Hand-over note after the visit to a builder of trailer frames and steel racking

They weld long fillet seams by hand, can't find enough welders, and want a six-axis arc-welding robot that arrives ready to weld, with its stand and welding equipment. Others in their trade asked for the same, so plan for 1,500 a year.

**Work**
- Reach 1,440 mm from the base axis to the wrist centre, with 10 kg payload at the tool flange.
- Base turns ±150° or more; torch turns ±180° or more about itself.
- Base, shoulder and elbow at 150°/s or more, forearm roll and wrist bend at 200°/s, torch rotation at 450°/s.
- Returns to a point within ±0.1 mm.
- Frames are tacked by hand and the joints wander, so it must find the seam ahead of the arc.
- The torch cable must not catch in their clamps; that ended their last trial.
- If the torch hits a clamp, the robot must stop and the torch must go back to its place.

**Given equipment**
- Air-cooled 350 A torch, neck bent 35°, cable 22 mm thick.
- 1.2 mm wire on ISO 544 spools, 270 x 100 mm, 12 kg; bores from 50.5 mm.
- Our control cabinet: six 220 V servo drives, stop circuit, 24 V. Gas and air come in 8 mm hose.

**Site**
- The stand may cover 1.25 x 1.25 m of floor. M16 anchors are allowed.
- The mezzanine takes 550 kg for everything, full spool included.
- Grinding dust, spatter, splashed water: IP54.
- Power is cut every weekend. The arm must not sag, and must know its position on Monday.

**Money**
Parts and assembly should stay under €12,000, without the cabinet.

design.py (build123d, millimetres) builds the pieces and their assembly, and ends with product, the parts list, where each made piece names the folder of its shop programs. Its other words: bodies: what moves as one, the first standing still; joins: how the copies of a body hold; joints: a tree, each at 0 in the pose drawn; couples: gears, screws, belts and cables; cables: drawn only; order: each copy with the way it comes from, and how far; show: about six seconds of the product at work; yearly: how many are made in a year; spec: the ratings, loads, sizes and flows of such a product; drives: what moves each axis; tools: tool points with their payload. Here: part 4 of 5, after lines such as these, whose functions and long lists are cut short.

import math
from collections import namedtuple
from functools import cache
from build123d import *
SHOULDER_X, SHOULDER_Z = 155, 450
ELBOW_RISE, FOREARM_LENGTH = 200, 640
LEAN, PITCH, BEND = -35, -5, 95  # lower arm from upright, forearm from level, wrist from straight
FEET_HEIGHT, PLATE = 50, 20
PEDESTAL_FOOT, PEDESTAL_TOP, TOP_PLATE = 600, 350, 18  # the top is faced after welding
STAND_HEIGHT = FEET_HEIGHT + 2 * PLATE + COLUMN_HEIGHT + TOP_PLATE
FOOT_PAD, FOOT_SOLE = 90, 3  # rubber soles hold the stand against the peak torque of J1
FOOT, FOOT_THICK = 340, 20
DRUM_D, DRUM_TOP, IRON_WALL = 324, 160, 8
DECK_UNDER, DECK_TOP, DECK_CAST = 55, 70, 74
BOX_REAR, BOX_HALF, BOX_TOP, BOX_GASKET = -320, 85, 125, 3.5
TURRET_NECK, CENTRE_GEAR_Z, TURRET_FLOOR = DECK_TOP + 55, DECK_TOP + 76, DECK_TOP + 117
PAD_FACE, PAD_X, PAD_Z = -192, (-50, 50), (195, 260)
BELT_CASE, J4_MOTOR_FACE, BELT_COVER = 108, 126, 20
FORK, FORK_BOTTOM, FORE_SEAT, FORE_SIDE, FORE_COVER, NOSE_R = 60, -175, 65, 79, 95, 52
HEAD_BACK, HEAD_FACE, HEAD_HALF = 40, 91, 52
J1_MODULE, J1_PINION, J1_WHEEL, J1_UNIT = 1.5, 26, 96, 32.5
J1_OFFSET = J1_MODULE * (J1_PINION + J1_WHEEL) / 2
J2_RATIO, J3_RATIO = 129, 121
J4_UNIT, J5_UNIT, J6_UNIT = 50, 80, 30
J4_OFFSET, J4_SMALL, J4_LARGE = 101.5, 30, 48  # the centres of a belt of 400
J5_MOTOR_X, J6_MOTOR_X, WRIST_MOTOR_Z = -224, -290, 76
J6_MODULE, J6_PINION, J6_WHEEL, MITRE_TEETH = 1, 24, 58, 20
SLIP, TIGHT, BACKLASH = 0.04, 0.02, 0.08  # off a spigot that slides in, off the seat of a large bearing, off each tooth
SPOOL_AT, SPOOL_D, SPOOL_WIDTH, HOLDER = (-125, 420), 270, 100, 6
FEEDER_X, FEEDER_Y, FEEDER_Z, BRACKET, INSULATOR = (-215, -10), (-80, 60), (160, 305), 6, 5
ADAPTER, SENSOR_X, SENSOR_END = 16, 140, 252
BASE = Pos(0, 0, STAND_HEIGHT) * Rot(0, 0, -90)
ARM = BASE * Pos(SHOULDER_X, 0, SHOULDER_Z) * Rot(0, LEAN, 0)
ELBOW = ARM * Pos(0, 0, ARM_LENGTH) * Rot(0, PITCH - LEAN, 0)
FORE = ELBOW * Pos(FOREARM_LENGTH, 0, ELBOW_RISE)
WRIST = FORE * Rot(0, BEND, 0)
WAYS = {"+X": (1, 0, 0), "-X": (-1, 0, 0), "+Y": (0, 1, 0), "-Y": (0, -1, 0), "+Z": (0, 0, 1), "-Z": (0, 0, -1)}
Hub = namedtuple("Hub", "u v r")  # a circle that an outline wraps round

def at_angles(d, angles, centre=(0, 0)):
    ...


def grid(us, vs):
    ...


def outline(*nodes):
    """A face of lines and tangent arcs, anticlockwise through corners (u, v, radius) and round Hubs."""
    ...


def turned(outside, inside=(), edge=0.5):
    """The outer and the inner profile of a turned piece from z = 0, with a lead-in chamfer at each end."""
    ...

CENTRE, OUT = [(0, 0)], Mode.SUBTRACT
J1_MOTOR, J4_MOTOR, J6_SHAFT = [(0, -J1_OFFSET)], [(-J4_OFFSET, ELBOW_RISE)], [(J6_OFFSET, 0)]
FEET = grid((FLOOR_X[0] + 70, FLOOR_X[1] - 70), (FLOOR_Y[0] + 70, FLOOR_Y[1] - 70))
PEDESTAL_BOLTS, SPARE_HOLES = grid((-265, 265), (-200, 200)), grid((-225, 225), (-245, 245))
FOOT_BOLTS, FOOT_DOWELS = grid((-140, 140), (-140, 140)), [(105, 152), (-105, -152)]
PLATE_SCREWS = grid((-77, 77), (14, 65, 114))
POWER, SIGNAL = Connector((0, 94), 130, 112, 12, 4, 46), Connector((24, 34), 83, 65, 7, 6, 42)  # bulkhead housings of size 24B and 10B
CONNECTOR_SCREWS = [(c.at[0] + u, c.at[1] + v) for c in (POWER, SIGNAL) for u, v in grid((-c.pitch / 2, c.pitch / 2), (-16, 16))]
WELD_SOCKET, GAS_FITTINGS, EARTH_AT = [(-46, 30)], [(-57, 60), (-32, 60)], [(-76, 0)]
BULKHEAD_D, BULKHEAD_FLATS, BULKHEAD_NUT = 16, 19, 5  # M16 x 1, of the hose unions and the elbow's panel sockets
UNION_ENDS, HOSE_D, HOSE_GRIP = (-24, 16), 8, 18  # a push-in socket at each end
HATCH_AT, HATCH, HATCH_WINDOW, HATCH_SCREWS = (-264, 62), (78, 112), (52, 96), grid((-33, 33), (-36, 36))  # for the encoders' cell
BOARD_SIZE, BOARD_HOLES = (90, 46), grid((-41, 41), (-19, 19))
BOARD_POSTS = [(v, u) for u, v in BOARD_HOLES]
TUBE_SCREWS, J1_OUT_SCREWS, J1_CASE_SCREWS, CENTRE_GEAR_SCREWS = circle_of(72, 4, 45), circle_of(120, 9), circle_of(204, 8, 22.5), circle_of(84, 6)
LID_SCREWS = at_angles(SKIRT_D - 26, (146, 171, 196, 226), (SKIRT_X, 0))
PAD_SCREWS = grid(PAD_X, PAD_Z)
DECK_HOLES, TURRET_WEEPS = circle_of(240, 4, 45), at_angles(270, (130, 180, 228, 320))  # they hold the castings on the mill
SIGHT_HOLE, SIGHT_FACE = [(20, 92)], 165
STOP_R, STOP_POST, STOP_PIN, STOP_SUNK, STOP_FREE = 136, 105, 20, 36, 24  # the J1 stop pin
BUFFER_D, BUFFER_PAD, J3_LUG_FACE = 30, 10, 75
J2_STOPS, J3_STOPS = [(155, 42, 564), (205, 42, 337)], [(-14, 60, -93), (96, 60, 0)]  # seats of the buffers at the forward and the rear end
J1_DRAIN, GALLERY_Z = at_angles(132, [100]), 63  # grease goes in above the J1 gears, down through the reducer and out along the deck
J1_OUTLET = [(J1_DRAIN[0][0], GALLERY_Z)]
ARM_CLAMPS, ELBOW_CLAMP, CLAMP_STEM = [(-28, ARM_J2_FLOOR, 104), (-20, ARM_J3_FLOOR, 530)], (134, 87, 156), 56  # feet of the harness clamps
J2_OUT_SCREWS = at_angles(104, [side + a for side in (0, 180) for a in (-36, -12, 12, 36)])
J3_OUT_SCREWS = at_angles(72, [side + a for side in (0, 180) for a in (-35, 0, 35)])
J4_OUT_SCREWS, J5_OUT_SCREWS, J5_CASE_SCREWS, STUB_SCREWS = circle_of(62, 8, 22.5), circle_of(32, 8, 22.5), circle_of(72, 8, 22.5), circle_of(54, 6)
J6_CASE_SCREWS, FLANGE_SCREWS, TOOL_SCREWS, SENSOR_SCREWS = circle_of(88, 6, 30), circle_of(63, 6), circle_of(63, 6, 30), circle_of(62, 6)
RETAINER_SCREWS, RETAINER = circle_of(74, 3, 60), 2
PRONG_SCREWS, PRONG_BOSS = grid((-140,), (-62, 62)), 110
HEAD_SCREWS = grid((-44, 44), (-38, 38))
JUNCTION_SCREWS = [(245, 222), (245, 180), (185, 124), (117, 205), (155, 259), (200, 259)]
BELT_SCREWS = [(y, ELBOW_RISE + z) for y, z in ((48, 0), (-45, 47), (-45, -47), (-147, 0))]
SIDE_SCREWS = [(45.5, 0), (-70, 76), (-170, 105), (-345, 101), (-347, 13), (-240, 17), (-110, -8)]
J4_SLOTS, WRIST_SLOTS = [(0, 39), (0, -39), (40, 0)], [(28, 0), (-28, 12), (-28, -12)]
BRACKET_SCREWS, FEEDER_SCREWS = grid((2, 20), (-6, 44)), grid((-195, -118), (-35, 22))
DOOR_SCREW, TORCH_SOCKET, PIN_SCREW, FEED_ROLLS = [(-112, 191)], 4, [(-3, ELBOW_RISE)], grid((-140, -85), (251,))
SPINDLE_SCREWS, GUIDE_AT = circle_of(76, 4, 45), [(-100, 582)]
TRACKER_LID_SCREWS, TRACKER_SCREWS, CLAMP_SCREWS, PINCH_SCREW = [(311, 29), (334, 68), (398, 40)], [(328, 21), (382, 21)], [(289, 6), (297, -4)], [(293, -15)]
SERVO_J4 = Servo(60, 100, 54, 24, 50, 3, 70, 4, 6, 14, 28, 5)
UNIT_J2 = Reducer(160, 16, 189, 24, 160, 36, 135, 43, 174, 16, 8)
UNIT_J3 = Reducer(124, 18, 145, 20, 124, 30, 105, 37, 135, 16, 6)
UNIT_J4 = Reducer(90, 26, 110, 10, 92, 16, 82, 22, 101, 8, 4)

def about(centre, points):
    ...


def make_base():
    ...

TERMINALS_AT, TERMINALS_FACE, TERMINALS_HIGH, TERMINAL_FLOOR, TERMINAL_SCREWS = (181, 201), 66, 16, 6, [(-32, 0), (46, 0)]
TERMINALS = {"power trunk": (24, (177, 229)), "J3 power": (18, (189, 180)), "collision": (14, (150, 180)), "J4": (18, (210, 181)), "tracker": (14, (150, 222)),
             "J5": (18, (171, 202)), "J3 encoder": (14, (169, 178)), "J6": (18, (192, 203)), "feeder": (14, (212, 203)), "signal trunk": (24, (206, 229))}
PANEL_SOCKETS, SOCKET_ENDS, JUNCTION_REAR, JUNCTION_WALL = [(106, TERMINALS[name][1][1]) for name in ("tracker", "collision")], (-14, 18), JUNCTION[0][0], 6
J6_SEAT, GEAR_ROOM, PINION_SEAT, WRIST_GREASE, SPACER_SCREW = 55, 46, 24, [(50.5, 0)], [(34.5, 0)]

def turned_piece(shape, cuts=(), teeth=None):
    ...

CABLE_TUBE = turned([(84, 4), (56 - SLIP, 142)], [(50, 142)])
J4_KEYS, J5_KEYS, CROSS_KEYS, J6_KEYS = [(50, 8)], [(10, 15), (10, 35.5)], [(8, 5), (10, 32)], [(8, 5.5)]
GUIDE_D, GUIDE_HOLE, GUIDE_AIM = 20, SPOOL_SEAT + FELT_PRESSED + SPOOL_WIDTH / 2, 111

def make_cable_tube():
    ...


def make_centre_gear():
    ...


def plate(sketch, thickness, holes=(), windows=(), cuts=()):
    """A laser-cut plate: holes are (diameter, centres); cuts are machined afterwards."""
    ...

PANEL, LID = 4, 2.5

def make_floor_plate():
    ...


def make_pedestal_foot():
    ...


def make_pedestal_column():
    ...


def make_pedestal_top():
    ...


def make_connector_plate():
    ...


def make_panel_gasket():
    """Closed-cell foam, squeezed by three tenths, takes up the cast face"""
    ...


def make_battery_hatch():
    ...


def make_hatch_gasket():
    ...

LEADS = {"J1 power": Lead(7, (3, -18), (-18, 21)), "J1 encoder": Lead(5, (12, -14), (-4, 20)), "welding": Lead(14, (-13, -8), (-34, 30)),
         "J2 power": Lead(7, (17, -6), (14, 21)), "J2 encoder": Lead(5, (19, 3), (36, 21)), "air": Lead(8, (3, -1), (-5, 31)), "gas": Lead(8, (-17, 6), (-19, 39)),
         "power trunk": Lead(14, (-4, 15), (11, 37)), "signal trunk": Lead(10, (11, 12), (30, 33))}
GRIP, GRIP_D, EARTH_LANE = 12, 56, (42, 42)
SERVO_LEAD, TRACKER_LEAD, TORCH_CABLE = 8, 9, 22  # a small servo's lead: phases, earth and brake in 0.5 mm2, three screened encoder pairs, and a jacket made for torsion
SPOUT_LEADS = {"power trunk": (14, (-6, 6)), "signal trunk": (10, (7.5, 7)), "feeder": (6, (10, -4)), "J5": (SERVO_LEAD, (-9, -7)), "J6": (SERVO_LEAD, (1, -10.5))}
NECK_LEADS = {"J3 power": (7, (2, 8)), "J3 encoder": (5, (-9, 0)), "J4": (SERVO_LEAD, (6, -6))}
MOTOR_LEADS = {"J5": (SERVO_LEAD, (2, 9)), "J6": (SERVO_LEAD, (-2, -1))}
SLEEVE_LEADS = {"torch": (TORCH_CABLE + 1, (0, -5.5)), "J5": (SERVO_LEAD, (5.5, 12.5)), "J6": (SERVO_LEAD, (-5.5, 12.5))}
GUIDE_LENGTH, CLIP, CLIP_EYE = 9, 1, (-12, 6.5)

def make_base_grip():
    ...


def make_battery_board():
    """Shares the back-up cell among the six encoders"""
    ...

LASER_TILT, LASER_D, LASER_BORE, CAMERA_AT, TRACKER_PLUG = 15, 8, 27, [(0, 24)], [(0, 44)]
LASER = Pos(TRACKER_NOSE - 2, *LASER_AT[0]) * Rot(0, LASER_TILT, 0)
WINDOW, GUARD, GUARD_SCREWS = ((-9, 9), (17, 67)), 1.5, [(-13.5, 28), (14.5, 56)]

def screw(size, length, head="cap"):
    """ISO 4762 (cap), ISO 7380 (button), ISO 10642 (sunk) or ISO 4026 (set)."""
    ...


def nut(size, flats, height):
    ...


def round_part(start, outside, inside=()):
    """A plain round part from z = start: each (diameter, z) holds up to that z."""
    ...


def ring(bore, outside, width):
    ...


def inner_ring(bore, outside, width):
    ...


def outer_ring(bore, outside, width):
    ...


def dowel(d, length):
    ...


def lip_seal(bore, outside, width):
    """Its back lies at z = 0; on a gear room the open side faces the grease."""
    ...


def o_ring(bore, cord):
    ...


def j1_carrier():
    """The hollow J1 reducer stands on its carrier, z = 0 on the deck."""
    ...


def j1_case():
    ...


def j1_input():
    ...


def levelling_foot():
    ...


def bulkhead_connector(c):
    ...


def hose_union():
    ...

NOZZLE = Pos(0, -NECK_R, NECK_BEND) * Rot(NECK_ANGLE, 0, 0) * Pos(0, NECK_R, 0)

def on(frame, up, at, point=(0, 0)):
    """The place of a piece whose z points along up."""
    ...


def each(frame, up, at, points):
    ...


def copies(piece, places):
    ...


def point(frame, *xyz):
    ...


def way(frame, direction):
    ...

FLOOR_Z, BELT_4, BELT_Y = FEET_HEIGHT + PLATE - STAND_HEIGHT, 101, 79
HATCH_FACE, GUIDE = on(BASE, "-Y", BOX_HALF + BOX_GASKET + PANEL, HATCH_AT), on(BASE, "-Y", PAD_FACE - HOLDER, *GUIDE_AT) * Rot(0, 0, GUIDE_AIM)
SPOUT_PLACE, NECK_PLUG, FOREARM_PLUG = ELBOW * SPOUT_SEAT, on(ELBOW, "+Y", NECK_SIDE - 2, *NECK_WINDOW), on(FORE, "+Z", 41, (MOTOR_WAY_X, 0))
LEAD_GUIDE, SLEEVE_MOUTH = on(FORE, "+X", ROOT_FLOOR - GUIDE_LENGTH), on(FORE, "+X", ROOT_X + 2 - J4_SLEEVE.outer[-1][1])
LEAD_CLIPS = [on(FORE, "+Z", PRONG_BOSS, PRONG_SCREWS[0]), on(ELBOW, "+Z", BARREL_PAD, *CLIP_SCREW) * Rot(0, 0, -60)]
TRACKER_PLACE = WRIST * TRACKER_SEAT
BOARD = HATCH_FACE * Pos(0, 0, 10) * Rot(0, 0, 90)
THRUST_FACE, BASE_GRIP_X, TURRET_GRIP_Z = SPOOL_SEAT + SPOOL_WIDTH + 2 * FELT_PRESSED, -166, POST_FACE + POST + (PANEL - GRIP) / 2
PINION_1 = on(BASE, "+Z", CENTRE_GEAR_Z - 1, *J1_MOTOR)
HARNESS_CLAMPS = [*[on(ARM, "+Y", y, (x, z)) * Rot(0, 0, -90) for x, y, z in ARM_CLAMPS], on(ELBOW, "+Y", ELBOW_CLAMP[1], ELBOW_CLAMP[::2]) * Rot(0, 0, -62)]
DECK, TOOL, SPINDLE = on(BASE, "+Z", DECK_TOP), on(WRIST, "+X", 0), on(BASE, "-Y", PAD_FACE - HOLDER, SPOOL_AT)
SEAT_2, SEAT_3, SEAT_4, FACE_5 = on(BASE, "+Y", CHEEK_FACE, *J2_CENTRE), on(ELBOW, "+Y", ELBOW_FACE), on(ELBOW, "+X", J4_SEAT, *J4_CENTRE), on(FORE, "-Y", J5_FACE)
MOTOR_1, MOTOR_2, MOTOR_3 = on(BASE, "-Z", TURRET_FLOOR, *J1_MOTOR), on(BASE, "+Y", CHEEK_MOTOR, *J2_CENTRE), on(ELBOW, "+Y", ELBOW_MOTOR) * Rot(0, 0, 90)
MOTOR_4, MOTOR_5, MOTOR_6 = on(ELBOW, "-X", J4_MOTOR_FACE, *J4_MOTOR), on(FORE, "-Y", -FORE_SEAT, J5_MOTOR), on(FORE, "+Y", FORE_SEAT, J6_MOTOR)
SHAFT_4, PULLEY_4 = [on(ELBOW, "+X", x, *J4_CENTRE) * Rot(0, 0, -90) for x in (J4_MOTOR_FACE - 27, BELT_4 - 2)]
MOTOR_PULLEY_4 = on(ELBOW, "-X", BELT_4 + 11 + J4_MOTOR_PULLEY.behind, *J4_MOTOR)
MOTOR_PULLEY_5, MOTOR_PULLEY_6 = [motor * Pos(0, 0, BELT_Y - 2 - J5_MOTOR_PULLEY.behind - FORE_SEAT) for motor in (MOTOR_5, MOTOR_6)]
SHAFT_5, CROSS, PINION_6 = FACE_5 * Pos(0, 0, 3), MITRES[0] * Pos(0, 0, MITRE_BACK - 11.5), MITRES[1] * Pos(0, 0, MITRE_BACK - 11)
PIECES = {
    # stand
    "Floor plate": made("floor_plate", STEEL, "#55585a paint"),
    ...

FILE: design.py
COUNTS = {
    "Levelling foot": len(FEET), "Foot sole": len(FEET), "Foot nut": len(FEET), "Pedestal bolt": len(PEDESTAL_BOLTS), "Foot bolt": len(FOOT_BOLTS), "Foot dowel": len(FOOT_DOWELS),
    "Connector plate screw": len(PLATE_SCREWS), "Connector screw": len(CONNECTOR_SCREWS), "Gas fitting": 2, "Fitting nut": 2, "Board standoff": len(BOARD_POSTS),
    "Board screw": len(BOARD_POSTS), "J1 carrier screw": len(J1_OUT_SCREWS), "J1 case screw": len(J1_CASE_SCREWS), "Tube screw": len(TUBE_SCREWS),
    "Centre gear screw": len(CENTRE_GEAR_SCREWS), "J1 motor screw": 4, "Harness post": 2, "Harness plate screw": 2, "Turret lid screw": len(LID_SCREWS),
    "J2 case screw": UNIT_J2.screws, "J2 motor screw": 4, "J2 carrier screw": len(J2_OUT_SCREWS), "Grease O ring": 2, "Harness clamp": 3, "J3 case screw": UNIT_J3.screws,
    "J3 motor screw": 4, "J3 carrier screw": len(J3_OUT_SCREWS), "J4 case screw": UNIT_J4.screws, "J4 motor screw": 4, "J4 plate screw": len(J4_SLOTS),
    "Belt cover screw": len(BELT_SCREWS), "Terminal screw": len(TERMINAL_SCREWS), "Junction screw": len(JUNCTION_SCREWS), "Forearm screw": len(J4_OUT_SCREWS),
    "Wrist motor": 2, "Wrist rotor": 2, "Wrist motor plate": 2, "J5 motor screw": 4, "J5 plate screw": len(WRIST_SLOTS), "J6 motor screw": 4,
    "J6 plate screw": len(WRIST_SLOTS), "Pulley washer": 2, "Motor pulley screw": 2, "Cover gasket": 2,
    "Right cover screw": len(SIDE_SCREWS), "Left cover screw": len(SIDE_SCREWS), "J5 output screw": len(J5_OUT_SCREWS), "J5 case screw": len(J5_CASE_SCREWS),
    "Stub screw": len(STUB_SCREWS), "Cross bearing inner": 2, "Cross bearing outer": 2, "Mitre gear": 2, "Mitre screw": 2, "Pinion bearing inner": 2,
    "Pinion bearing outer": 2, "Wrist plate screw": len(HEAD_SCREWS), "J6 case screw": len(J6_CASE_SCREWS), "Flange screw": len(FLANGE_SCREWS),
    "Adapter screw": len(TOOL_SCREWS), "Sensor screw": len(SENSOR_SCREWS), "Tracker bracket screw": len(CLAMP_SCREWS), "Tracker screw": len(TRACKER_SCREWS),
    "Tracker lid screw": len(TRACKER_LID_SCREWS), "Feeder bracket screw": len(BRACKET_SCREWS), "Feeder bush": len(FEEDER_SCREWS), "Feeder screw": len(FEEDER_SCREWS),
    "Holder screw": len(PAD_SCREWS), "Spindle screw": len(SPINDLE_SCREWS), "Drag washer": 2, "Foot washer": len(FOOT_BOLTS), "Deck plug": len(DECK_HOLES),
    "Hatch screw": len(HATCH_SCREWS), "J2 buffer": len(J2_STOPS), "J3 buffer": len(J3_STOPS), "J4 bearing inner": 2, "J4 bearing outer": 2, "Retainer screw": len(RETAINER_SCREWS),
    "Prong screw": len(PRONG_SCREWS), "J5 key": len(J5_KEYS), "Cross key": len(CROSS_KEYS), "J6 input bearing inner": 2, "J6 input bearing outer": 2, "Guard screw": len(GUARD_SCREWS),
    "Wrist grease plug": 2, "Mitre grease plug": 2, "Panel socket": len(PANEL_SOCKETS), "Panel socket nut": len(PANEL_SOCKETS), "Lead clip": len(LEAD_CLIPS),
    "Feed roll": len(FEED_ROLLS), "Feed roll screw": len(FEED_ROLLS),
}


def every(*names):
    """All copies of these pieces; a single copy or a group stands for itself."""
    return [copy for name in names for copy in ([f"{name}-{k + 1}" for k in range(COUNTS.get(name, 1))] if name in PIECES else [name])]


BODIES = {
    "base": every("Floor plate", "Levelling foot", "Foot nut", "Pedestal foot", "Pedestal column", "Pedestal top", "Pedestal bolt", "Base", "Foot bolt", "Foot dowel", "Panel gasket",
        "Connector plate", "Connector plate screw", "Base connector", "Connector screw", "Welding socket", "Socket nut", "Gas fitting", "Fitting nut", "Sight plug", "Earth lug",
        "Earth screw", "Base grip", "Board standoff", "Battery board", "Board screw", "J1 carrier", "J1 carrier screw", "Cable tube", "Tube screw", "Tube O ring", "Deck O ring",
        "Tube grommet", "J1 stop pin", "J1 buffer", "Foot sole", "Foot washer", "Signal connector", "Deck plug", "Hatch gasket", "Battery hatch", "Hatch screw",
        "Drain O ring", "J1 outlet plug"),
    "turret": every("J1 case", "J1 O ring", "J1 case screw", "Centre bearing outer", "Tube seal", "Turret", "J1 motor", "J1 motor screw", "J1 motor O ring", "J1 grease plug", "Harness post",
        "Harness plate", "Harness plate screw", "Turret grip", "Turret lid", "Turret lid screw", "J2 case", "J2 O ring", "J2 case screw", "J2 motor", "J2 motor O ring",
        "J2 motor screw", "J2 buffer", "J2 vent plug", "Spool holder", "Holder screw", "Conduit bush", "Wire guide", "Guide screw", "Spool spindle", "Spindle screw",
        "Drag washer", "Thrust washer", "Spool spring", "Spool cap", "Spool cap screw"),
    "J1 input": every("J1 input", "Centre gear", "Centre gear screw", "Centre bearing inner"),
    "J1 rotor": every("J1 rotor", "J1 pinion", "Pinion washer", "Pinion screw", "Pinion set screw"),
    "lower arm": every("J2 carrier", "Lower arm", "J2 carrier screw", "J2 grease plug", "Grease O ring", "Harness clamp-1", "Harness clamp-2", "J3 carrier", "J3 carrier screw", "J3 grease plug"),
    "J2 rotor": every("J2 input", "J2 rotor", "J2 input screw"),
    "elbow": every("Harness clamp-3", "J3 case", "J3 O ring", "J3 case screw", "J3 motor", "J3 motor O ring", "J3 motor screw", "Elbow housing", "J3 buffer", "J3 vent plug", "J4 case",
        "J4 O ring", "J4 case screw", "J4 bearing outer-1", "J4 retainer", "Retainer screw", "J4 belt", "J4 motor", "J4 motor plate", "J4 motor screw", "J4 plate screw", "Belt gasket", "Belt cover seal",
        "Belt cover", "Belt cover screw", "Terminal block", "Terminal screw", "Neck grommet", "Junction gasket", "Junction cover", "Junction screw", "Feeder bracket",
        "Feeder bracket screw", "Feeder insulator", "Wire feeder", "Feeder door", "Door screw", "Feeder bush", "Feeder screw", "Spout grommet", "Torch plug", "Torch plug screw",
        "J4 grease seal", "J4 grease plug", "Access plug", "J4 plate gasket", "Panel socket", "Panel socket nut", "Lead clip-2", "Clip screw", "Feed roll", "Feed roll screw"),
    "J3 rotor": every("J3 input", "J3 rotor", "J3 input screw"),
    "forearm": every("J4 output", "J4 sleeve", "Forearm", "Forearm screw", "Wrist motor", "Wrist motor plate", "J5 motor screw", "J5 plate screw", "J6 motor screw", "J6 plate screw",
        "J5 belt", "J6 belt", "Cover gasket", "Right cover", "Left cover", "Right cover screw", "Left cover screw", "J5 case", "J5 cap", "J5 input bearing outer", "J5 case screw",
        "Wrist stub", "Stub screw", "Stub bearing inner", "Cross bearing outer", "J4 bearing outer-2", "J4 shaft seal", "Forearm grommet", "Prong screw", "Zero plug",
        "J4 vent O ring", "J4 vent plug", "Lead guide", "Sleeve bush", "Lead clip-1", "J5 shaft seal", "J5 O ring", "J5 vent plug", "Cross shaft seal"),
    "J4 input": every("J4 wave generator", "J4 shaft", "J4 key", "J4 bearing inner", "J4 circlip", "J4 pulley", "J4 pulley screw"),
    "J4 rotor": every("J4 motor pulley", "J4 motor pulley screw", "J4 rotor"),
    "J5 rotor": every("Wrist rotor-1", "J5 motor pulley", "Motor pulley screw-1"),
    "J6 rotor": every("Wrist rotor-2", "J6 motor pulley", "Motor pulley screw-2"),
    "cross shaft": every("Small pulley", "Small pulley screw", "Pulley washer-2", "Cross shaft", "Cross key", "Cross bearing inner", "Cross seal sleeve", "Pulley shim", "Mitre gear-1", "Mitre screw-1"),
    "J5 input": every("Large pulley", "Large pulley screw", "Pulley washer-1", "J5 wave generator", "J5 shaft", "J5 key", "J5 shaft screw", "J5 input bearing inner", "J5 pilot bearing inner", "J5 seal sleeve"),
    "wrist": every("J5 output", "J5 output screw", "J5 seal", "Wrist body", "Stub bearing outer", "Stub seal", "Pinion bearing outer", "Pinion spacer", "Spacer screw", "J6 case", "Sleeve seal",
        "Wrist plate", "Flange seal", "Wrist plate screw", "J6 case screw", "Wrist grease plug", "J5 grease plug", "Mitre grease plug", "J5 pilot bearing outer", "J6 input bearing outer-1"),
    "J6 pinion": every("Mitre gear-2", "Mitre screw-2", "J6 pinion", "Pinion key", "Pinion bearing inner"),
    "J6 input": every("J6 gear", "J6 wave generator", "J6 input bearing inner"),
    "flange": every("J6 output", "J6 sleeve", "J6 O ring", "Hose bush", "Tool flange", "Flange screw", "Torch adapter", "Adapter screw", "Sensor mount", "Sensor screw", "Collision sensor", "Sensor ring",
        "Torch neck", "Contact tip", "Gas nozzle", "Tracker clamp", "Pinch screw", "Tracker bracket", "Tracker bracket screw", "Tracker case", "Tracker screw", "Tracker lid",
        "Tracker lid screw", "Line laser", "Tracker camera", "Tracker window", "Tracker plug", "Window guard", "Guard screw", "J6 input bearing outer-2", "Flange dowel",
        "Adapter dowel", "Union nut", "Neck screw"),
    "spool": every("Spool reel", "Welding wire"),
}


# ================================================================ Motion
def hinge(name, carrier, body, frame, axis="+Z", span=None, **more):
    return {"name": name, "type": "hinge", "on": carrier, "moves": body, "at": point(frame), "axis": way(frame, axis), **({"range": span} if span else {}), **more}


def shaft(name, carrier, frame):
    return hinge(name, carrier, name, frame)


def couple(follower, driver, pair, **more):
    return {"follows": follower, "drive": driver, "between": every(*pair), **more}


def drive(joint, motor, rotor, rated, peak, speed, **more):
    return {"joint": joint, "by": every(motor, rotor), "rated": rated, "peak": peak, "speed": speed, "brake": True, **more}


# The ranges are the controller's. Buffers stand behind both ends of J1, J2 and J3.
# The cross shaft runs in the stub, on the J5 axis; its turn is counted from the wrist, where its mitre gear meshes
JOINTS = [
    hinge("J1", "base", "turret", DECK, span=[-167, 167]),
    hinge("J2", "turret", "lower arm", SEAT_2, span=[-85 - LEAN, 90 - LEAN]),
    hinge("J3", "lower arm", "elbow", SEAT_3, span=[-150 - PITCH + LEAN, 80 - PITCH + LEAN]),
    hinge("J4", "elbow", "forearm", SEAT_4, span=[-190, 190]),
    hinge("J5", "forearm", "wrist", FORE, "+Y", span=[-105 - BEND, 130 - BEND]),
    hinge("J6", "wrist", "flange", on(WRIST, "+X", HEAD_FACE), span=[-210, 210]),
    shaft("J1 input", "turret", on(BASE, "+Z", CENTRE_GEAR_Z)), shaft("J1 rotor", "turret", on(BASE, "+Z", CENTRE_GEAR_Z, *J1_MOTOR)),
    shaft("J2 rotor", "turret", MOTOR_2), shaft("J3 rotor", "elbow", MOTOR_3),
    shaft("J4 input", "elbow", SHAFT_4), shaft("J4 rotor", "elbow", MOTOR_PULLEY_4),
    shaft("J5 input", "forearm", on(FORE, "+Y", -BELT_Y)), shaft("J5 rotor", "forearm", MOTOR_PULLEY_5),
    shaft("J6 input", "wrist", on(WRIST, "+X", GEAR_ROOM)), shaft("J6 pinion", "wrist", on(WRIST, "+X", GEAR_ROOM, *J6_SHAFT)),
    shaft("cross shaft", "wrist", on(FORE, "+Y", FORE_SEAT)), shaft("J6 rotor", "forearm", MOTOR_6),
    hinge("spool", "turret", "spool", SPINDLE, holds_by=["Drag washer-1", "Spool reel-1"]),
]
COUPLES = [
    couple("J1 input", "J1", ("J1 input", "J1 carrier"), ratio=-J1_UNIT, unit=True),
    couple("J1 rotor", "J1 input", ("J1 pinion", "Centre gear"), ratio=-J1_WHEEL / J1_PINION),
    couple("J2 rotor", "J2", ("J2 input", "J2 carrier"), ratio=J2_RATIO, unit=True),
    couple("J3 rotor", "J3", ("J3 input", "J3 carrier"), ratio=-J3_RATIO, unit=True),
    couple("J4 input", "J4", ("J4 wave generator", "J4 output"), ratio=-J4_UNIT, unit=True),
    couple("J4 rotor", "J4 input", ("J4 motor pulley", "J4 pulley"), belt="J4 belt-1"),
    couple("J5 input", "J5", ("J5 wave generator", "J5 output"), ratio=-J5_UNIT, unit=True),
    couple("J5 rotor", "J5 input", ("J5 motor pulley", "Large pulley"), belt="J5 belt-1"),
    couple("J6 input", "J6", ("J6 wave generator", "J6 output"), ratio=-J6_UNIT, unit=True),
    couple("J6 pinion", "J6 input", ("J6 pinion", "J6 gear"), ratio=-J6_WHEEL / J6_PINION),
    couple("cross shaft", "J6 pinion", ("Mitre gear-1", "Mitre gear-2"), ratio=-1),
    couple("J6 rotor", "cross shaft", ("J6 motor pulley", "Small pulley"), belt="J6 belt-1"),
]
# Rated: motor torque x ratio x 0.8 (cycloidal) or 0.7 (strain wave), or what the reducer holds for good if that is less.
# Peak: the limit set in the driver, within what the reducer bears when it accelerates.
# At full speed the motors turn 3,380, 3,630, 3,410, 3,730, 4,800 and 4,190 rpm, and the mitre gears 6,280 rpm (6.6 m/s).
DRIVES = [
    drive("J1", "J1 motor", "J1 rotor", 380, 1100, 169), drive("J2", "J2 motor", "J2 rotor", 660, 1200, 169), drive("J3", "J3 motor", "J3 rotor", 167, 410, 169),
    drive("J4", "J4 motor", "J4 rotor", 35, 98, 280), drive("J5", "Wrist motor-1", "Wrist rotor-1", 22, 43, 240),
    drive("J6", "Wrist motor-2", "Wrist rotor-2", 9, 22, 520, **{"with": "J5"}),
]
# Bought seals, bushes, dowels and standoffs bring their own oversize and are drawn at the size of their holes
JOINS = [[*every(a, b), how] for how, pairs in {
    "weld": [("Pedestal column", "Pedestal foot"), ("Pedestal column", "Pedestal top")],  # MIG fillets all round
    "press": [
        *[(copy, "Pedestal top") for copy in every("Foot dowel")], *[(copy, "Battery hatch") for copy in every("Board standoff")], ("J1 stop pin", "Base"), ("J1 buffer", "J1 stop pin"),
        ("Centre bearing inner", "Centre gear"), *[(copy, "J4 shaft") for copy in every("J4 bearing inner", "J4 wave generator")], ("Stub bearing outer", "Wrist body"),
        *[(copy, "J5 shaft") for copy in every("J5 input bearing inner", "J5 pilot bearing inner")],
        *[(copy, "Cross shaft") for copy in every("Cross bearing inner")], *[(copy, "J6 pinion") for copy in every("Pinion bearing inner")],
        ("Base grip", "Base"), ("Turret grip", "Harness plate"), ("Tube grommet", "Cable tube"), ("Neck grommet", "Elbow housing"), ("Spout grommet", "Junction cover"), ("Forearm grommet", "Forearm"),
        ("Zero plug", "Forearm"), ("Conduit bush", "Wire guide"), ("Hose bush", "J6 sleeve"), ("Tube seal", "Turret"), ("J4 shaft seal", "J4 output"), ("Belt cover seal", "Belt cover"),
        ("J5 seal", "Wrist body"), ("Stub seal", "Wrist body"), ("Sleeve seal", "Wrist body"), ("Flange seal", "Wrist plate"), ("J6 gear", "J6 wave generator"),
        ("Flange dowel", "Tool flange"), ("Adapter dowel", "Torch adapter"), ("J4 grease seal", "Elbow housing"), ("J5 shaft seal", "J5 cap"), ("Cross shaft seal", "Wrist stub"),
        ("Lead guide", "Forearm"), ("Sleeve bush", "J4 sleeve")],
    "snap": [("J4 circlip", "J4 shaft")],
    "glue": [("Line laser", "Tracker case"), ("Tracker camera", "Tracker case")],
    "clamp": [("Tracker clamp", "Torch neck")],
}.items() for a, b in pairs]


# ================================================================ Order of assembly
def first(*names):
    return {"put": every(*names)}


def put(frame, side, travel, *names):
    return {"put": every(*names), "from": way(frame, side), "travel": travel}


def in_turn(frame, side, travel, *names):
    """One step for each name, or each tuple of names, all from one side."""
    return [put(frame, side, travel, *([name] if isinstance(name, str) else name)) for name in names]


def group(name, *work):
    return {"group": name, "steps": list(work)}


def bearing(name, k=1):
    return (f"{name} inner-{k}", f"{name} outer-{k}")


def coaxial_motor(k, frame):
    return [group(f"motor {k}", first(f"J{k} motor", f"J{k} rotor"), *in_turn(frame, "+Z", 60, f"J{k} motor O ring", f"J{k} input", f"J{k} input screw")), *in_turn(frame, "-Z", 160, f"@motor {k}", f"J{k} motor screw")]


def belt_motor(k, frame, motor, rotor, motor_plate_copy, screw_copy):
    """The pulley is fitted and its screw set on the bench."""
    bench = [first(motor, rotor), put(frame, "+Z", 40, motor_plate_copy), put(frame, "-Z", 130, f"J{k} motor screw"), put(frame, "+Z", 40, f"J{k} motor pulley"), put(frame, "-X", 20, screw_copy)]
    return [group(f"motor {k}", *bench), *in_turn(frame, "+Z", 160, f"@motor {k}", f"J{k} plate screw")]


def under_the_roof(name):
    """Down through the turret's open back, forward and down."""
    return {"put": every(name), "path": [[0, 0, 20], [80 * v for v in way(BASE, "-X")], [0, 0, 200]]}


def sealed_unit(k, frame, side, *parts):
    return group(f"reducer {k}", first(*parts), put(frame, side, 60, f"J{k} O ring"))


ORDER = [
    first("Floor plate"),
    *[step for k in range(1, len(FEET) + 1) for step in (group(f"foot {k}", first(f"Levelling foot-{k}", f"Foot sole-{k}"), put(BASE, "+Z", 90, f"Foot nut-{k}")), put(BASE, "-Z", 120, f"@foot {k}"))],
    group("pedestal", first("Pedestal foot"), *in_turn(BASE, "+Z", 40, "Pedestal column", "Pedestal top")),
    *in_turn(BASE, "+Z", 60, "@pedestal", "Pedestal bolt", "Foot dowel"),
    group("reducer 1", first("J1 carrier", "J1 case", "J1 input"), *in_turn(BASE, "+Z", 60, "J1 O ring", "Centre gear", "Centre gear screw", bearing("Centre bearing"))),
    group("drum", first("Base"), *in_turn(BASE, "+Z", 100, "Deck plug", "J1 stop pin", "J1 buffer"), put(BASE, "+Y", 20, "Sight plug", "J1 outlet plug"),
          *in_turn(BASE, "-Z", 70, "Earth lug", "Earth screw"), put(BASE, "-X", 180, "Base grip")),
    group("swivel", first("Turret"), *in_turn(BASE, "-Z", 200, "Tube seal", "@reducer 1", "J1 case screw", ("Deck O ring", "Drain O ring"), "@drum", "J1 carrier screw", "Tube O ring", "Cable tube", "Tube screw"),
          *in_turn(BASE, "+Z", 40, "Tube grommet", "J1 grease plug", "Harness post"), under_the_roof("Harness plate"), put(BASE, "+Z", 40, "Harness plate screw"), under_the_roof("Turret grip")),
    put(BASE, "+Z", 60, "@swivel"),
    *[{"put": [copy], "path": [[0, 0, 50], [math.copysign(150, y), 0, 0]]} for copy, (_, y) in zip(every("Foot washer", "Foot bolt"), 2 * FOOT_BOLTS)],
    group("panel", first("Connector plate"), *in_turn(BASE, "-X", 50, "Welding socket", "Gas fitting", "Base connector", "Signal connector", "Connector screw"),
          *in_turn(BASE, "+X", 50, "Socket nut", "Fitting nut")),
    *in_turn(BASE, "-X", 60, "Panel gasket", "@panel", "Connector plate screw"),
    group("hatch", first("Battery hatch"), put(BASE, "+Y", 30, "Board standoff"), *in_turn(BASE, "-Y", 40, "Battery board", "Board screw")),
    *in_turn(BASE, "+Y", 60, "Hatch gasket", "@hatch", "Hatch screw"),
    group("motor 1", first("J1 motor", "J1 rotor"), *in_turn(MOTOR_1, "+Z", 60, "J1 motor O ring", "J1 pinion", "Pinion washer", "Pinion screw"), put(PINION_1, "-X", 15, "Pinion set screw")),
    *in_turn(BASE, "+Z", 200, "@motor 1", "J1 motor screw", "Turret lid", "Turret lid screw"),
    {"put": every("J2 buffer"), "path": [[18 * v for v in way(BASE, "-X")], [200 * v for v in way(BASE, "+Y")]]},
    sealed_unit(2, SEAT_2, "-Z", "J2 case", "J2 carrier"),
    *in_turn(BASE, "+Y", 150, "@reducer 2", "J2 case screw", "Grease O ring-1", "Lower arm", "J2 carrier screw", "J2 grease plug", ("Harness clamp-1", "Harness clamp-2")),
    put(BASE, "-X", 30, "J2 vent plug"), *coaxial_motor(2, MOTOR_2),
    sealed_unit(3, SEAT_3, "-Z", "J3 case", "J3 carrier"),
    group("elbow", first("Elbow housing"), *in_turn(ELBOW, "+Y", 100, "@reducer 3", "J3 case screw"), put(ELBOW, "-X", 30, "J3 buffer-1"), put(ELBOW, "+Z", 30, "J3 buffer-2"), put(ELBOW, "-Z", 20, "J3 vent plug")),
    *in_turn(ELBOW, "-Y", 60, "Grease O ring-2", "@elbow"), *in_turn(ARM, "+Y", 80, "J3 carrier screw", "J3 grease plug"), *coaxial_motor(3, MOTOR_3),
    group("input 4", first("J4 shaft"), *in_turn(ELBOW, "-X", 60, bearing("J4 bearing", 1), "J4 circlip"), put(SHAFT_4, "+X", 8, "J4 key")),
    put(ELBOW, "+X", 200, "J4 grease seal"), *in_turn(ELBOW, "-X", 180, "@input 4", "J4 retainer", "Retainer screw"),
    # an anvil in the open belt case backs the shaft's end while wave generator and front bearing are pressed on
    *in_turn(ELBOW, "+X", 60, "J4 wave generator", bearing("J4 bearing", 2)),
    group("reducer 4", first("J4 case", "J4 output"), *in_turn(ELBOW, "-X", 60, "J4 O ring", "J4 shaft seal")),
    *in_turn(ELBOW, "+X", 200, "@reducer 4", "J4 case screw"),
    *in_turn(ELBOW, "+X", 200, "J4 sleeve", "J4 vent O ring", "Forearm"), *in_turn(FORE, "+X", 40, "Forearm screw", "J4 vent plug", "Lead guide"), put(FORE, "-Z", 20, "Forearm grommet"),
    *in_turn(FORE, "+Z", 20, "Lead clip", "Prong screw", "Clip screw", "J4 grease plug"),
    put(ELBOW, "-X", 40, "J4 plate gasket"), *belt_motor(4, MOTOR_4, "J4 motor", "J4 rotor", "J4 motor plate", "J4 motor pulley screw"),
    *in_turn(ELBOW, "-X", 40, "J4 belt", "J4 pulley"), *in_turn(ELBOW, "+Z", 40, "J4 pulley screw", "Access plug"),
    *in_turn(ELBOW, "-X", 50, "Belt gasket", "Belt cover", "Belt cover screw", "Belt cover seal", "Sleeve bush", "Panel socket"), put(ELBOW, "+X", 15, "Panel socket nut"), put(ELBOW, "-Y", 15, "Neck grommet"),
    *in_turn(ELBOW, "+Y", 70, "Harness clamp-3", "Terminal block", "Terminal screw", "Junction gasket", "Spout grommet", "Junction cover", "Junction screw"),
    group("pinion", first("J6 pinion"), *in_turn(WRIST, "-X", 60, bearing("Pinion bearing", 2), "Pinion spacer", bearing("Pinion bearing", 1)),
          put(PINION_6, "+X", 15, "Pinion key"), put(WRIST, "-X", 30, "Mitre gear-2"), put(PINION_6, "-X", 15, "Mitre screw-2")),
    group("tool flange", first("Tool flange"), put(WRIST, "+X", 30, "Flange dowel")),
    group("reducer 6", first("J6 case", "J6 output", "J6 wave generator", "J6 input bearing inner", "J6 input bearing outer"), put(WRIST, "-X", 40, "J6 gear"),
          *in_turn(WRIST, "+X", 60, "J6 sleeve", "J6 O ring", "Wrist plate", "J6 case screw", "Flange seal", "@tool flange", "Flange screw")),
    group("wrist", first("Wrist body"), *in_turn(WRIST, "+X", 100, "Sleeve seal", "@pinion", "@reducer 6", "Wrist plate screw"),
          *in_turn(WRIST, "+Y", 20, "Spacer screw", bearing("Stub bearing"), "Stub seal"), put(WRIST, "-Y", 20, "J5 seal"), put(WRIST, "+X", 70, "Hose bush"),
          put(WRIST, "+Z", 20, "Wrist grease plug-1", "Mitre grease plug-1", "J5 grease plug"), put(WRIST, "-Z", 20, "Wrist grease plug-2", "Mitre grease plug-2")),
    put(WRIST, "+X", 150, "@wrist"),
    group("wave generator 5", first("J5 shaft"), put(FACE_5, "+X", 15, "J5 key-1"), *in_turn(FACE_5, "-Z", 30, "J5 wave generator", bearing("J5 pilot bearing")), put(FACE_5, "-X", 30, "J5 shaft screw"),
          *in_turn(FACE_5, "+Z", 40, bearing("J5 input bearing"), "J5 seal sleeve"), put(FACE_5, "+X", 15, "J5 key-2")),
    group("cap", first("J5 cap"), *in_turn(FORE, "-Y", 15, "J5 shaft seal", "J5 vent plug")),
    *in_turn(FORE, "-Y", 70, ("J5 case", "J5 output"), "J5 output screw", "@wave generator 5", "J5 O ring", "@cap", "J5 case screw"),
    group("sealed stub", first("Wrist stub"), put(FORE, "+Y", 15, "Cross shaft seal")),
    group("stub", first("Cross shaft"), put(CROSS, "+X", 15, "Cross key-1"), put(FORE, "-Y", 20, "Mitre gear-1"), put(CROSS, "-X", 15, "Mitre screw-1"),
          *in_turn(FORE, "+Y", 50, bearing("Cross bearing", 1), "Cross seal sleeve", "@sealed stub", bearing("Cross bearing", 2), "Pulley shim"), put(CROSS, "+X", 15, "Cross key-2")),
    *in_turn(FORE, "+Y", 70, "@stub", "Stub screw", "Zero plug"),
    *belt_motor(5, MOTOR_5, "Wrist motor-1", "Wrist rotor-1", "Wrist motor plate-1", "Motor pulley screw-1"),
    *belt_motor(6, MOTOR_6, "Wrist motor-2", "Wrist rotor-2", "Wrist motor plate-2", "Motor pulley screw-2"),
    *in_turn(FORE, "-Y", 40, "J5 belt", "Large pulley", "Pulley washer-1", "Large pulley screw"), *in_turn(FORE, "+Y", 40, "J6 belt", "Small pulley", "Pulley washer-2", "Small pulley screw"),
    *in_turn(FORE, "-Y", 40, "Cover gasket-1", "Right cover", "Right cover screw"), *in_turn(FORE, "+Y", 40, "Cover gasket-2", "Left cover", "Left cover screw"),
    *in_turn(ELBOW, "-X", 40, "Feeder bracket", "Feeder bracket screw"), *in_turn(ELBOW, "+Z", 60, "Feeder insulator", ("Wire feeder", "Feeder door")),
    *in_turn(ELBOW, "-Z", 40, "Feeder bush", "Feeder screw"), put(ELBOW, "+X", 35, "Torch plug"), *in_turn(ELBOW, "-Y", 40, "Torch plug screw", "Door screw", "Feed roll", "Feed roll screw"),
    *in_turn(BASE, "-Y", 40, "Spool holder", "Holder screw", "Wire guide"), put(BASE, "+Y", 30, "Guide screw"), put(GUIDE, "-X", 25, "Conduit bush"),
    *in_turn(BASE, "-Y", 160, "Spool spindle", "Spindle screw", "Drag washer-1", ("Spool reel", "Welding wire"), "Drag washer-2", "Thrust washer", "Spool spring", "Spool cap", "Spool cap screw"),
    group("adapter", first("Torch adapter"), put(WRIST, "+X", 30, "Adapter dowel")),
    *in_turn(WRIST, "+X", 50, "@adapter", "Adapter screw", "Sensor mount", "Sensor screw", ("Collision sensor", "Sensor ring", "Union nut")),
    group("torch", first("Torch neck"), put(WRIST, "-X", 80, "Tracker clamp"), put(WRIST, "-Y", 40, "Pinch screw"), *in_turn(TOOL * NOZZLE, "+Z", 70, "Contact tip", "Gas nozzle")),
    put(WRIST, "+X", 30, "@torch"), put(TOOL, "-X", 20, "Neck screw"),
    group("tracker", first("Tracker case"), put(TRACKER_PLACE * LASER, "+X", 40, "Line laser"), *in_turn(TRACKER_PLACE, "+X", 60, "Tracker camera", "Tracker window", "Window guard", "Guard screw"),
          put(TRACKER_PLACE, "-X", 30, "Tracker plug"), *in_turn(TRACKER_PLACE, "-Y", 20, "Tracker lid", "Tracker lid screw"), *in_turn(TRACKER_PLACE, "+Y", 20, "Tracker bracket", "Tracker screw")),
    put(WRIST, "+Z", 80, "@tracker"), put(WRIST, "+Y", 20, "Tracker bracket screw"),
]


# ================================================================ Cables
FRAMES = {"base": BASE, "turret": BASE, "lower arm": ARM, "elbow": ELBOW, "forearm": FORE, "wrist": WRIST, "flange": WRIST}


def via(body, *stations):
    """Stations (x, y, z, direction) in a link's own axes."""
    return [[body, point(FRAMES[body], x, y, z), way(FRAMES[body], heading)] for x, y, z, heading in stations]


def cable(d, *runs, finish="black rubber"):
    return {"d": d, "finish": finish, "through": [station for run in runs for station in run]}


# The slack loop under the deck, (x, y, heading): with it about 0.9 m of each line share the turn of J1
LOOP = [(-92, -44, -58), *[(*p, a + 90) for a in (-95, -40, 15, 72) for p in at_angles(242, [a])], (-68, 99, 240)]
LOOP_END, RISE_R = 330, 46


def from_base(name, depth, y, z):
    """From a fitting that reaches so deep behind the connector plate, through both grips, the loop and the J1 tube."""
    at, lane = Vector(LEADS[name].at), LEADS[name].lane
    ahead, left, _ = at.rotate(Axis.Z, -LOOP_END)

    def station(x, y, heading, height):
        return (*(Vector(x, y, height) + Vector(0, left).rotate(Axis.Z, heading)), tuple(Vector(1, 0).rotate(Axis.Z, heading)))

    return [*via("base", *[(BOX_REAR - PANEL + x, y, z, "+X") for x in (depth, 28)], (BASE_GRIP_X - 4, *lane, "+X"), (BASE_GRIP_X + GRIP + 4, *lane, "+X"), *[station(*place, 26 - ahead) for place in LOOP],
                 station(*at_angles(2 * (ahead - RISE_R), [LOOP_END])[0], LOOP_END, 14 - ahead / 2), (at.X, at.Y, 14 + RISE_R - ahead / 2, "+Z")),
            *via("turret", (at.X, at.Y, TURRET_GRIP_Z - 4, "+Z"), (at.X, at.Y, TURRET_GRIP_Z + GRIP + 4, "+Z"))]


def along(body, place, at, start, end):
    """Straight along a place's z, from start to end."""
    return [[body, point(place, *at, z), way(place, (0, 0, end - start))] for z in (start, end)]


def riser(name, fitting, *runs):
    return cable(LEADS[name].d, from_base(name, *fitting), *runs)


def clamped(k, side=0, rise=0, heading=1):
    """Through a harness clamp, so far off its middle; heading 1 is away from the base."""
    place = HARNESS_CLAMPS[k]
    return [[("lower arm", "lower arm", "elbow")[k], point(place, heading * x, side, CLAMP_STEM + rise), way(place, (heading, 0, 0))] for x in (-9, 9)]


def up_the_arm(side=0, y=0):
    """In the wrap from the turret to the arm's upper mouth, so far off its middle. It bows forward under the J2 axis."""
    return [*via("turret", (-105 - y, 100, 258 - side, (0.3, 1, 0)), (15, 196 + y, 264 - side, (1, 0.2, 0)), (158 + side, 203 + y, 372, (0, -0.2, 1))), *clamped(0, side, y),
            *via("lower arm", (side - 30, 140 + y, 205, (-0.1, 0, 1)), (side - 42, 140 + y, 330, "+Z"), (side - 28, 138 + y, 440, (0.1, 0.05, 1))), *clamped(1, side, y)]


def over_j3(side=0, rise=0):
    """A bow behind the axis holds the slack for the whole range of J3."""
    return via("elbow", (side - 34, 168 + rise, 20 - side / 3, (0.25, 0.05, 1)), (38 + side / 3, 158 + rise, 66 - side, (1, -0.3, 0.15)))

def spout(name, heading=1):
    """Through the spout's grommet and the clamp behind it; heading 1 is inward."""
    at = SPOUT_LEADS[name][1]
    mouth = [["elbow", point(SPOUT_PLACE, *at, -30), way(SPOUT_PLACE, (0, 0, heading))]]
    return mouth + clamped(2, *at) if heading > 0 else clamped(2, *at, -1) + mouth


def plugged(name, aside=None, angle=0):
    """Out of its socket in the terminal block, and so far round a bend to one side."""
    x, z = TERMINALS[name][1]
    mouth, out = Vector(x, TERMINALS_FACE + TERMINALS_HIGH - 1, z), Vector(WAYS["+Y"])
    stations = [(x, TERMINALS_FACE + TERMINAL_FLOOR, z, "+Y")]
    if aside:
        side = Vector(WAYS[aside])
        stations += [(*(mouth + (out * sin + side * (1 - cos)) * LEAD_BEND), tuple(out * cos + side * sin)) for cos, sin in at_angles(2, range(0, angle + 1, 45))]
    return via("elbow", *stations)


def backward(stations):
    return [[body, at, [-v for v in heading]] for body, at, heading in reversed(stations)]


def to_neck_window(name, throat, *neck):
    """From the terminal block through the throat, down the hollow neck and out through its grommet."""
    return [*plugged(name, "-Z", 180), *via("elbow", (*throat, (-0.4, -1, -0.3)), *neck), *along("elbow", NECK_PLUG, NECK_LEADS[name][1], GRIP, -4)]


def to_panel_socket(name, k):
    return [*plugged(name, "-X", 45), *via("elbow", (JUNCTION_REAR - SOCKET_ENDS[0], *PANEL_SOCKETS[k], "-X"))]


def into_panel_socket(k):
    return via("elbow", *[(JUNCTION_REAR - out, *PANEL_SOCKETS[k], "+X") for out in (SOCKET_ENDS[1], BULKHEAD_NUT + 2)])


def clipped(k):
    """Through a clip's eye, away from the torch."""
    return [[("forearm", "elbow")[k], point(LEAD_CLIPS[k], x, *CLIP_EYE), way(LEAD_CLIPS[k], "-X")] for x in (6, -6)]


def to_feeder(z):
    """A hose from the arm's upper mouth to the feeder's back."""
    return via("elbow", (-30, 130, z - 165, (-0.7, -0.3, 0.6)), (-230, 85, z - 25, (-1, -0.1, 0.4)), (-280, 50, z - 3, "-Y"), (FEEDER_X[0] - 24, 20, z, "+X"))


def through_j4(name, y=0):
    """Loose through the bush and the J4 sleeve, where it takes up the turn, and into the lead guide."""
    at = about(SLEEVE_LEADS[name][1], [(y, 0)])[0]
    return [*along("elbow", SLEEVE_MOUTH, at, -2, 10), *along("forearm", LEAD_GUIDE, at, 0, GUIDE_LENGTH)]


def to_wrist_motor(name, behind, root, *room):
    """From the terminal block out by the spout, in a slack bow behind the elbow, through J4 and up into the motor room."""
    return [*plugged(name), *spout(name, -1), *via("elbow", *behind), *through_j4(name), *via("forearm", (*root, (1, 0.2, 1))),
            *along("forearm", FOREARM_PLUG, MOTOR_LEADS[name][1], 0, GRIP), *via("forearm", *room)]


def in_tracker(*places):
    """Forward through these points of the tracker's case."""
    return [["flange", point(TRACKER_PLACE, *p), way(TRACKER_PLACE, "+X")] for p in places]


def to_the_torch(y=0):
    """In the torch cable's wear hose, so far off its middle, through J4, J5 and J6 to the collision sensor."""
    return [*through_j4("torch", y), *via("forearm", (-190, y, 12, (1, 0, 0.25)), (-75, y, 34, "+X")), *via("wrist", (HEAD_BACK - 2, y, 0, "+X")), *via("flange", (SENSOR_X + 12, y, 0, "+X"))]


# The cabinet, with its fuses, six drivers and two-channel stop relays, is left out; every line starts at the connector plate.
#   Motor rails, 220 V three-phase from one driver each, rated / peak: J1 5 / 15 A, J2 8 / 15 A, J3 3 / 9 A, J4 1.6 / 5 A, J5 and J6 1 / 3 A.
#   Brake rail, 24 V 2.6 A from the cabinet's brake outputs: a pair in each motor's power lead. The stop relays cut both rails.
#   Encoder rail, 5 V 0.6 A from the drivers, and 3.6 V 0.3 mA from the fused cell on the battery board: in each encoder lead, with its serial pair.
#   Earth: a lead of its own to the base, and a core in each power lead to the motor's frame and the casting that carries it.
#   J1 and J2 have leads of their own. Two trunks run to the terminal block in the elbow. The power trunk has 24 cores and earth: phases and brakes
#   of J3 to J6, the feeder (24 V 3.5 A) and its gas valve. The screened signal trunk has 28: their encoders, the collision contact (24 V input of the
#   stop circuit) and the tracker (24 V 0.2 A, Ethernet).
#   From the block J3 has a power and an encoder lead; J4, J5 and J6 have one lead of twelve cores each. The collision contact's pair runs inside the
#   torch cable's hose, on the axes of J4 and J6, and leaves it behind the elbow. It and the tracker's lead plug into the back of the junction box.
#   Power connector, 34 of 46 poles: 18 phases, 12 brake cores, feeder 2, gas valve 2. Signal connector, 39 of 42: encoders 24, collision contact 2, tracker 6, screens 7.
#   Welding current, 350 A at 45 V at most: socket, 50 mm2 lead, feeder, torch cable, contact tip; it returns by the welder's work lead.
# A line hangs free between its grips, clamps and clips. Its free length, and the most that it needs when drawn tight in any pose:
#   harness over J2 530 / 430; welding lead from turret to feeder 1,500 / 1,400; tracker lead over J6 and J5 670 / 630, over J4 820 / 440.
# Each lead is drawn as one sheath without its cores and plug
POWER_PINS, SIGNAL_PINS = [about(c.at, grid((-20, 0, 20), (0,))) for c in (POWER, SIGNAL)]
BUSH, HOSE_END, LEAD_BEND = on(GUIDE, "+X", -7, (0, GUIDE_HOLE)), -UNION_ENDS[0] - HOSE_GRIP, 25
CABLES = [
    riser("J1 power", (14, *POWER_PINS[0]), via("turret", (-45, -22, 280, "-X"), (-108, -62, 286, "-Y"), (-73, -J1_OFFSET, 286, "+X"))),
    riser("J1 encoder", (14, *SIGNAL_PINS[0]), via("turret", (-30, -16, 298, (-0.9, 0, 0.4)), (-92, -60, 311, "-Y"), (-56, -J1_OFFSET, 311, "+X"))),
    riser("J2 power", (14, *POWER_PINS[1]), via("turret", (8, -14, 300, (-0.1, -0.3, 1)), (22, -105, 410, (0.2, -0.6, 0.8)), (72, -130, SHOULDER_Z, "+X"))),
    riser("J2 encoder", (14, *SIGNAL_PINS[2]), via("turret", (-4, -4, 300, (-0.2, -0.3, 1)), (15, -130, 400, (0.3, -0.6, 0.7)), (93, -155, SHOULDER_Z, "+X"))),
    riser("power trunk", (14, *POWER_PINS[2]), via("turret", (-52, 24, 284, (-1, 0.35, 0))), up_the_arm(-7), over_j3(-7), spout("power trunk"), backward(plugged("power trunk"))),
    riser("signal trunk", (14, *SIGNAL_PINS[1]), via("turret", (-40, 34, 272, (-1, 0.35, 0))), up_the_arm(8), over_j3(8), spout("signal trunk"), backward(plugged("signal trunk"))),
    riser("welding", (26, *WELD_SOCKET[0]), via("turret", (-65, -4, 282, (-1, 0.15, 0)), (-135, 110, 255, (0.1, 1, 0)), (10, 226, 250, (1, 0.2, 0)), (140, 238, 390, "+Z")),
          via("lower arm", (-38, 238, 137, (-0.3, 0, 1)), (-102, 228, 316, (-0.2, -0.1, 1)), (-100, 190, 560, (0.2, -0.1, 1))),
          via("elbow", (-85, 150, 95, (-0.8, -0.3, 0.5)), (-250, 105, 170, (-1, -0.2, 0.2)), (-305, 62, 186, "-Y"), (FEEDER_X[0] - 24, 20, 190, "+X"))),
    riser("gas", (HOSE_END, *GAS_FITTINGS[1]), via("turret", (-62, 12, 268, (-1, 0.3, 0))), up_the_arm(1, 11), to_feeder(275)),
    riser("air", (HOSE_END, *GAS_FITTINGS[0]), via("turret", (-45, 12, 296, (-1, 0.5, 0))), up_the_arm(1, -11), to_feeder(245)),
    cable(32, up_the_arm(), over_j3(), along("elbow", SPOUT_PLACE, (0, 0), -30, -1), finish="light grey fabric"),  # protective wrap
    cable(4, via("base", (BOX_REAR - PANEL + 14, 44, POWER.at[1], "+X"), (BASE_GRIP_X - 4, *EARTH_LANE, "+X"), (BASE_GRIP_X + GRIP + 4, *EARTH_LANE, "+X"), (EARTH_AT[0][0] - 12, 0, DECK_UNDER - 2.5, "+X")),
          finish="#7ab51d plastic"),  # earth
    cable(3, along("base", BOARD, (32, 0), 8, 14), via("base", (-250, 48, 62, "-Z"), (BOX_REAR - PANEL + 14, 48, SIGNAL.at[1] + 10, "-X"))),  # battery board to the encoder pins
    cable(7, to_neck_window("J3 power", (184, 22, 129), (137, 14, 69, (-1, 0.3, -1))), via("elbow", (85, -105, 85, (-0.4, -0.2, 1)), (35, -102, 116, "-X"), (0, -99, 73, "-Z"))),  # J3 power and brake
    cable(5, to_neck_window("J3 encoder", (163, 20, 128), (118, 17, 76, (-1, 0, -1))), via("elbow", (66, -108, 80, (-0.9, -1, 1)), (28, -124, 94, "-X"), (0, -124, 56, "-Z"))),
    cable(SERVO_LEAD, to_neck_window("J4", (203, 8, 129), (139, -2, 90, (-1, 0.5, -0.8)), (111, -9, 64, (-0.7, -1, -0.7))),
          via("elbow", (135, -92, 78, (1, -0.4, 0.5)), (206, -J4_OFFSET, 120, (1, 0, 0.7)), (J4_MOTOR_FACE + SERVO_J4.length + 10, -J4_OFFSET, ELBOW_RISE - 31, "+Z"))),  # J4 motor, brake and encoder
    cable(SERVO_LEAD, to_wrist_motor("J5", [(64, 113, 67, (-0.7, -1, 0)), (41, 78, 108, (-0.2, -0.3, 1)), (35, 42, 203, (0.1, -1, 0.7)), (54, 13, 214, (1, -0.7, 0))], (-328, 7, 21),
                                     (-317, 16, 89, (0.6, 0.4, 1)), (-284, 34, 104, (1, 0.6, 0)), (-255, 47, 88, (1, 0.2, -0.8)), (J5_MOTOR_X, 49, WRIST_MOTOR_Z, "+X"))),
    cable(SERVO_LEAD, to_wrist_motor("J6", [(71, 106, 56, (-0.6, -1, 0)), (44, 69, 105, (-0.2, -0.4, 1)), (29, 30, 209, (0.2, -1, 0.7)), (50, 1, 217, (1, -0.7, -0.1))], (-332, -4, 20),
                                     (-324, -11, 74, (0, -1, 0.8)), (-315, -38, 81, (0.8, -1, -0.2)), (J6_MOTOR_X, -49, WRIST_MOTOR_Z, "+X"))),
    cable(5, backward(into_panel_socket(1)), via("elbow", (52, 55, 182, (0, -1, 0.15))), to_the_torch(8)),  # collision contact
    cable(5, to_panel_socket("collision", 1)), cable(6, to_panel_socket("tracker", 0)),
    cable(6, plugged("feeder"), spout("feeder", -1), via("elbow", (50, 126, 56, (-1, -0.1, 0))), to_feeder(218)),  # feeder control
    # The torch cable in its wear hose lies free in the forearm's open channel, where its bow takes up the travel of J5.
    cable(TORCH_CABLE, via("elbow", (TORCH_SOCKET + 32, 0, ELBOW_RISE, "+X")), to_the_torch()),
    # The tracker's lead bows out in front of the wrist and hangs in a loop beside the forearm.
    cable(TRACKER_LEAD, backward(in_tracker((284, *TRACKER_PLUG[0]))), via("wrist", (67, -28, 198, (-1, -0.2, -0.1)), (-41, -12, 54, (-0.3, 0.2, -1))), clipped(0),
          via("forearm", (-199, -168, 80, (0.1, -0.4, -1))), via("elbow", (480, -192, 95, (-0.1, 0.3, -1)), (375, -155, 46, (-1, 0.2, 0.1)), (292, -94, 194, (-0.2, 0, 1))), clipped(1),
          via("elbow", (107, 62, 300, (-1, 0.5, 0)), (54, 96, 252, (0.2, 0.3, -1))), into_panel_socket(0)),
    *[cable(1.2, in_tracker((314, y, 46), (345, y, 53), (366, y, 65), point(LASER, -LASER_BORE, y, -2))) for y in (-1.5, 1.5)],  # laser, plus and minus
    cable(3, in_tracker((314, 0, 42), (361, *CAMERA_AT[0]))),  # camera, supply and Ethernet
    # The wire conduit, 1.9 m, bows out behind the robot; the farthest pose takes 1.75 m.
    cable(8, along("turret", BUSH, (0, 0), 6, 30), via("turret", (-230, -280, 745, (-0.85, -0.2, 0.5)), (-520, -388, 855, (-0.9, -0.4, 0.22)), (-820, -515, 890, (-1, -0.1, 0)), (-1000, -350, 890, (-0.1, 1, 0.1))),
          via("elbow", (-715, -150, 120, (0.6, 0.55, 0.58)), (FEEDER_X[0] - 24, -40, 240, "+X")), finish="#c8283c plastic"),
    cable(1.2, via("turret", (-34, PAD_FACE - HOLDER - GUIDE_HOLE, 477, (-0.53, 0, 0.85))), along("turret", BUSH, (0, 0), -4, 6), finish="copper"),  # welding wire
]

if __name__ == "__main__":
    assembly = Compound(children=[
        on(BASE, "+Z", FLOOR_Z - PLATE) * make_floor_plate(),  # Floor plate-1
        *copies(levelling_foot(), each(BASE, "+Z", -STAND_HEIGHT, FEET)),  # Levelling foot
        *copies(round_part(0, [(FOOT_PAD, FOOT_SOLE)]), each(BASE, "+Z", -STAND_HEIGHT, FEET)),  # Foot sole
        *copies(nut(20, 30, 18), each(BASE, "-Z", FLOOR_Z - PLATE, FEET)),  # Foot nut
        on(BASE, "+Z", FLOOR_Z) * make_pedestal_foot(),  # Pedestal foot-1
        on(BASE, "+Z", FLOOR_Z + PLATE) * make_pedestal_column(),  # Pedestal column-1
        on(BASE, "+Z", -TOP_PLATE) * make_pedestal_top(),  # Pedestal top-1
        *copies(screw(16, 40), each(BASE, "+Z", FLOOR_Z + PLATE, PEDESTAL_BOLTS)),  # Pedestal bolt
        BASE * make_base(),  # Base-1
        *copies(ring(17, 30, 3), each(BASE, "+Z", FOOT_THICK, FOOT_BOLTS)),  # Foot washer
        *copies(screw(16, 45), each(BASE, "+Z", FOOT_THICK + 3, FOOT_BOLTS)),  # Foot bolt
        *copies(dowel(10, 30), each(BASE, "+Z", -15, FOOT_DOWELS)),  # Foot dowel
        on(BASE, "+X", BOX_REAR) * make_panel_gasket(),  # Panel gasket-1
        on(BASE, "+X", BOX_REAR - PANEL) * make_connector_plate(),  # Connector plate-1
        *copies(screw(4, 14), each(BASE, "-X", BOX_REAR - PANEL, PLATE_SCREWS)),  # Connector plate screw
        on(BASE, "-X", BOX_REAR - PANEL, POWER.at) * bulkhead_connector(POWER),  # Base connector-1
        on(BASE, "-X", BOX_REAR - PANEL, SIGNAL.at) * bulkhead_connector(SIGNAL),  # Signal connector-1
        *copies(screw(4, 8), each(BASE, "-X", BOX_REAR - PANEL - 4, CONNECTOR_SCREWS)),  # Connector screw
        on(BASE, "-X", BOX_REAR - PANEL, *WELD_SOCKET) * round_part(-26, [(20, 0), (32, 18)], [(0, 2), (13, 18)]),  # Welding socket-1
        on(BASE, "+X", BOX_REAR, *WELD_SOCKET) * nut(20, 30, 18),  # Socket nut-1
        *copies(hose_union(), each(BASE, "-X", BOX_REAR - PANEL, GAS_FITTINGS)),  # Gas fitting
        *copies(nut(BULKHEAD_D, BULKHEAD_FLATS, BULKHEAD_NUT), each(BASE, "+X", BOX_REAR, GAS_FITTINGS)),  # Fitting nut
        on(BASE, "+Y", SIGHT_FACE, *SIGHT_HOLE) * screw(6, 8, "set"),  # Sight plug-1
        on(BASE, "-Z", DECK_UNDER, *EARTH_AT) * plate(outline(Hub(0, 0, 5), Hub(-14, 0, 3)), 1, [(5.3, CENTRE)]),  # Earth lug-1
        on(BASE, "-Z", DECK_UNDER - 1, *EARTH_AT) * screw(5, 8),  # Earth screw-1
        on(BASE, "+X", BASE_GRIP_X) * make_base_grip(),  # Base grip-1
        *copies(screw(8, 10, "set"), each(BASE, "+Z", DECK_CAST, DECK_HOLES)),  # Deck plug
        HATCH_FACE * Pos(0, 0, PANEL) * make_hatch_gasket(),  # Hatch gasket-1
        HATCH_FACE * make_battery_hatch(),  # Battery hatch-1
        *copies(screw(4, 14), each(HATCH_FACE, "-Z", 0, HATCH_SCREWS)),  # Hatch screw
        *copies(ring(3, 4.2, 10), each(HATCH_FACE, "+Z", 0, BOARD_POSTS)),  # Board standoff
        BOARD * make_battery_board(),  # Battery board-1
        *copies(screw(3, 8), each(BOARD, "+Z", 1.6, BOARD_HOLES)),  # Board screw
        DECK * j1_carrier(),  # J1 carrier-1
        DECK * j1_case(),  # J1 case-1
        DECK * j1_input(),  # J1 input-1
        DECK * Pos(0, 0, 62) * o_ring(177, 3),  # J1 O ring-1
        *copies(screw(10, 30), each(BASE, "-Z", DECK_UNDER, J1_OUT_SCREWS)),  # J1 carrier screw
        *copies(screw(10, 40), each(DECK, "-Z", 30, J1_CASE_SCREWS)),  # J1 case screw
        on(BASE, "+Z", DECK_UNDER - 4) * make_cable_tube(),  # Cable tube-1
        *copies(screw(5, 12), each(BASE, "-Z", DECK_UNDER - 4, TUBE_SCREWS)),  # Tube screw
        on(BASE, "+Z", DECK_UNDER + 0.8) * o_ring(56, 2),  # Tube O ring-1
        DECK * Pos(0, 0, 0.8) * o_ring(90, 2),  # Deck O ring-1
        on(DECK, "+Z", 0.6, *J1_DRAIN) * o_ring(10, 1.5),  # Drain O ring-1
        on(BASE, "+Y", DRUM_D / 2 - 1, *J1_OUTLET) * screw(10, 10, "set"),  # J1 outlet plug-1
        on(BASE, "+Z", DECK_UNDER - 4 + CABLE_TUBE.outer[-1][1]) * round_part(-5, [(62, 3)], [(54.5, 0), (47, 3)]),  # Tube grommet-1
        on(BASE, "+Z", CENTRE_GEAR_Z) * make_centre_gear(),  # Centre gear-1
        *copies(screw(5, 14), each(BASE, "+Z", CENTRE_GEAR_Z + 8, CENTRE_GEAR_SCREWS)),  # Centre gear screw
        on(BASE, "+Z", CENTRE_GEAR_Z + 18) * inner_ring(65, 85, 10),  # Centre bearing inner-1
        on(BASE, "+Z", CENTRE_GEAR_Z + 18) * outer_ring(65, 85, 10),  # Centre bearing outer-1
        on(BASE, "-Z", CENTRE_GEAR_Z + 37) * lip_seal(56, 72, 8),  # Tube seal-1
        on(BASE, "+Z", STOP_POST - STOP_SUNK, (-STOP_R, 0)) * turned_piece(turned([(STOP_PIN + TIGHT, STOP_SUNK + STOP_FREE)], edge=1)),  # J1 stop pin-1
        on(BASE, "+Z", STOP_POST, (-STOP_R, 0)) * ring(STOP_PIN, BUFFER_D, STOP_FREE),  # J1 buffer-1
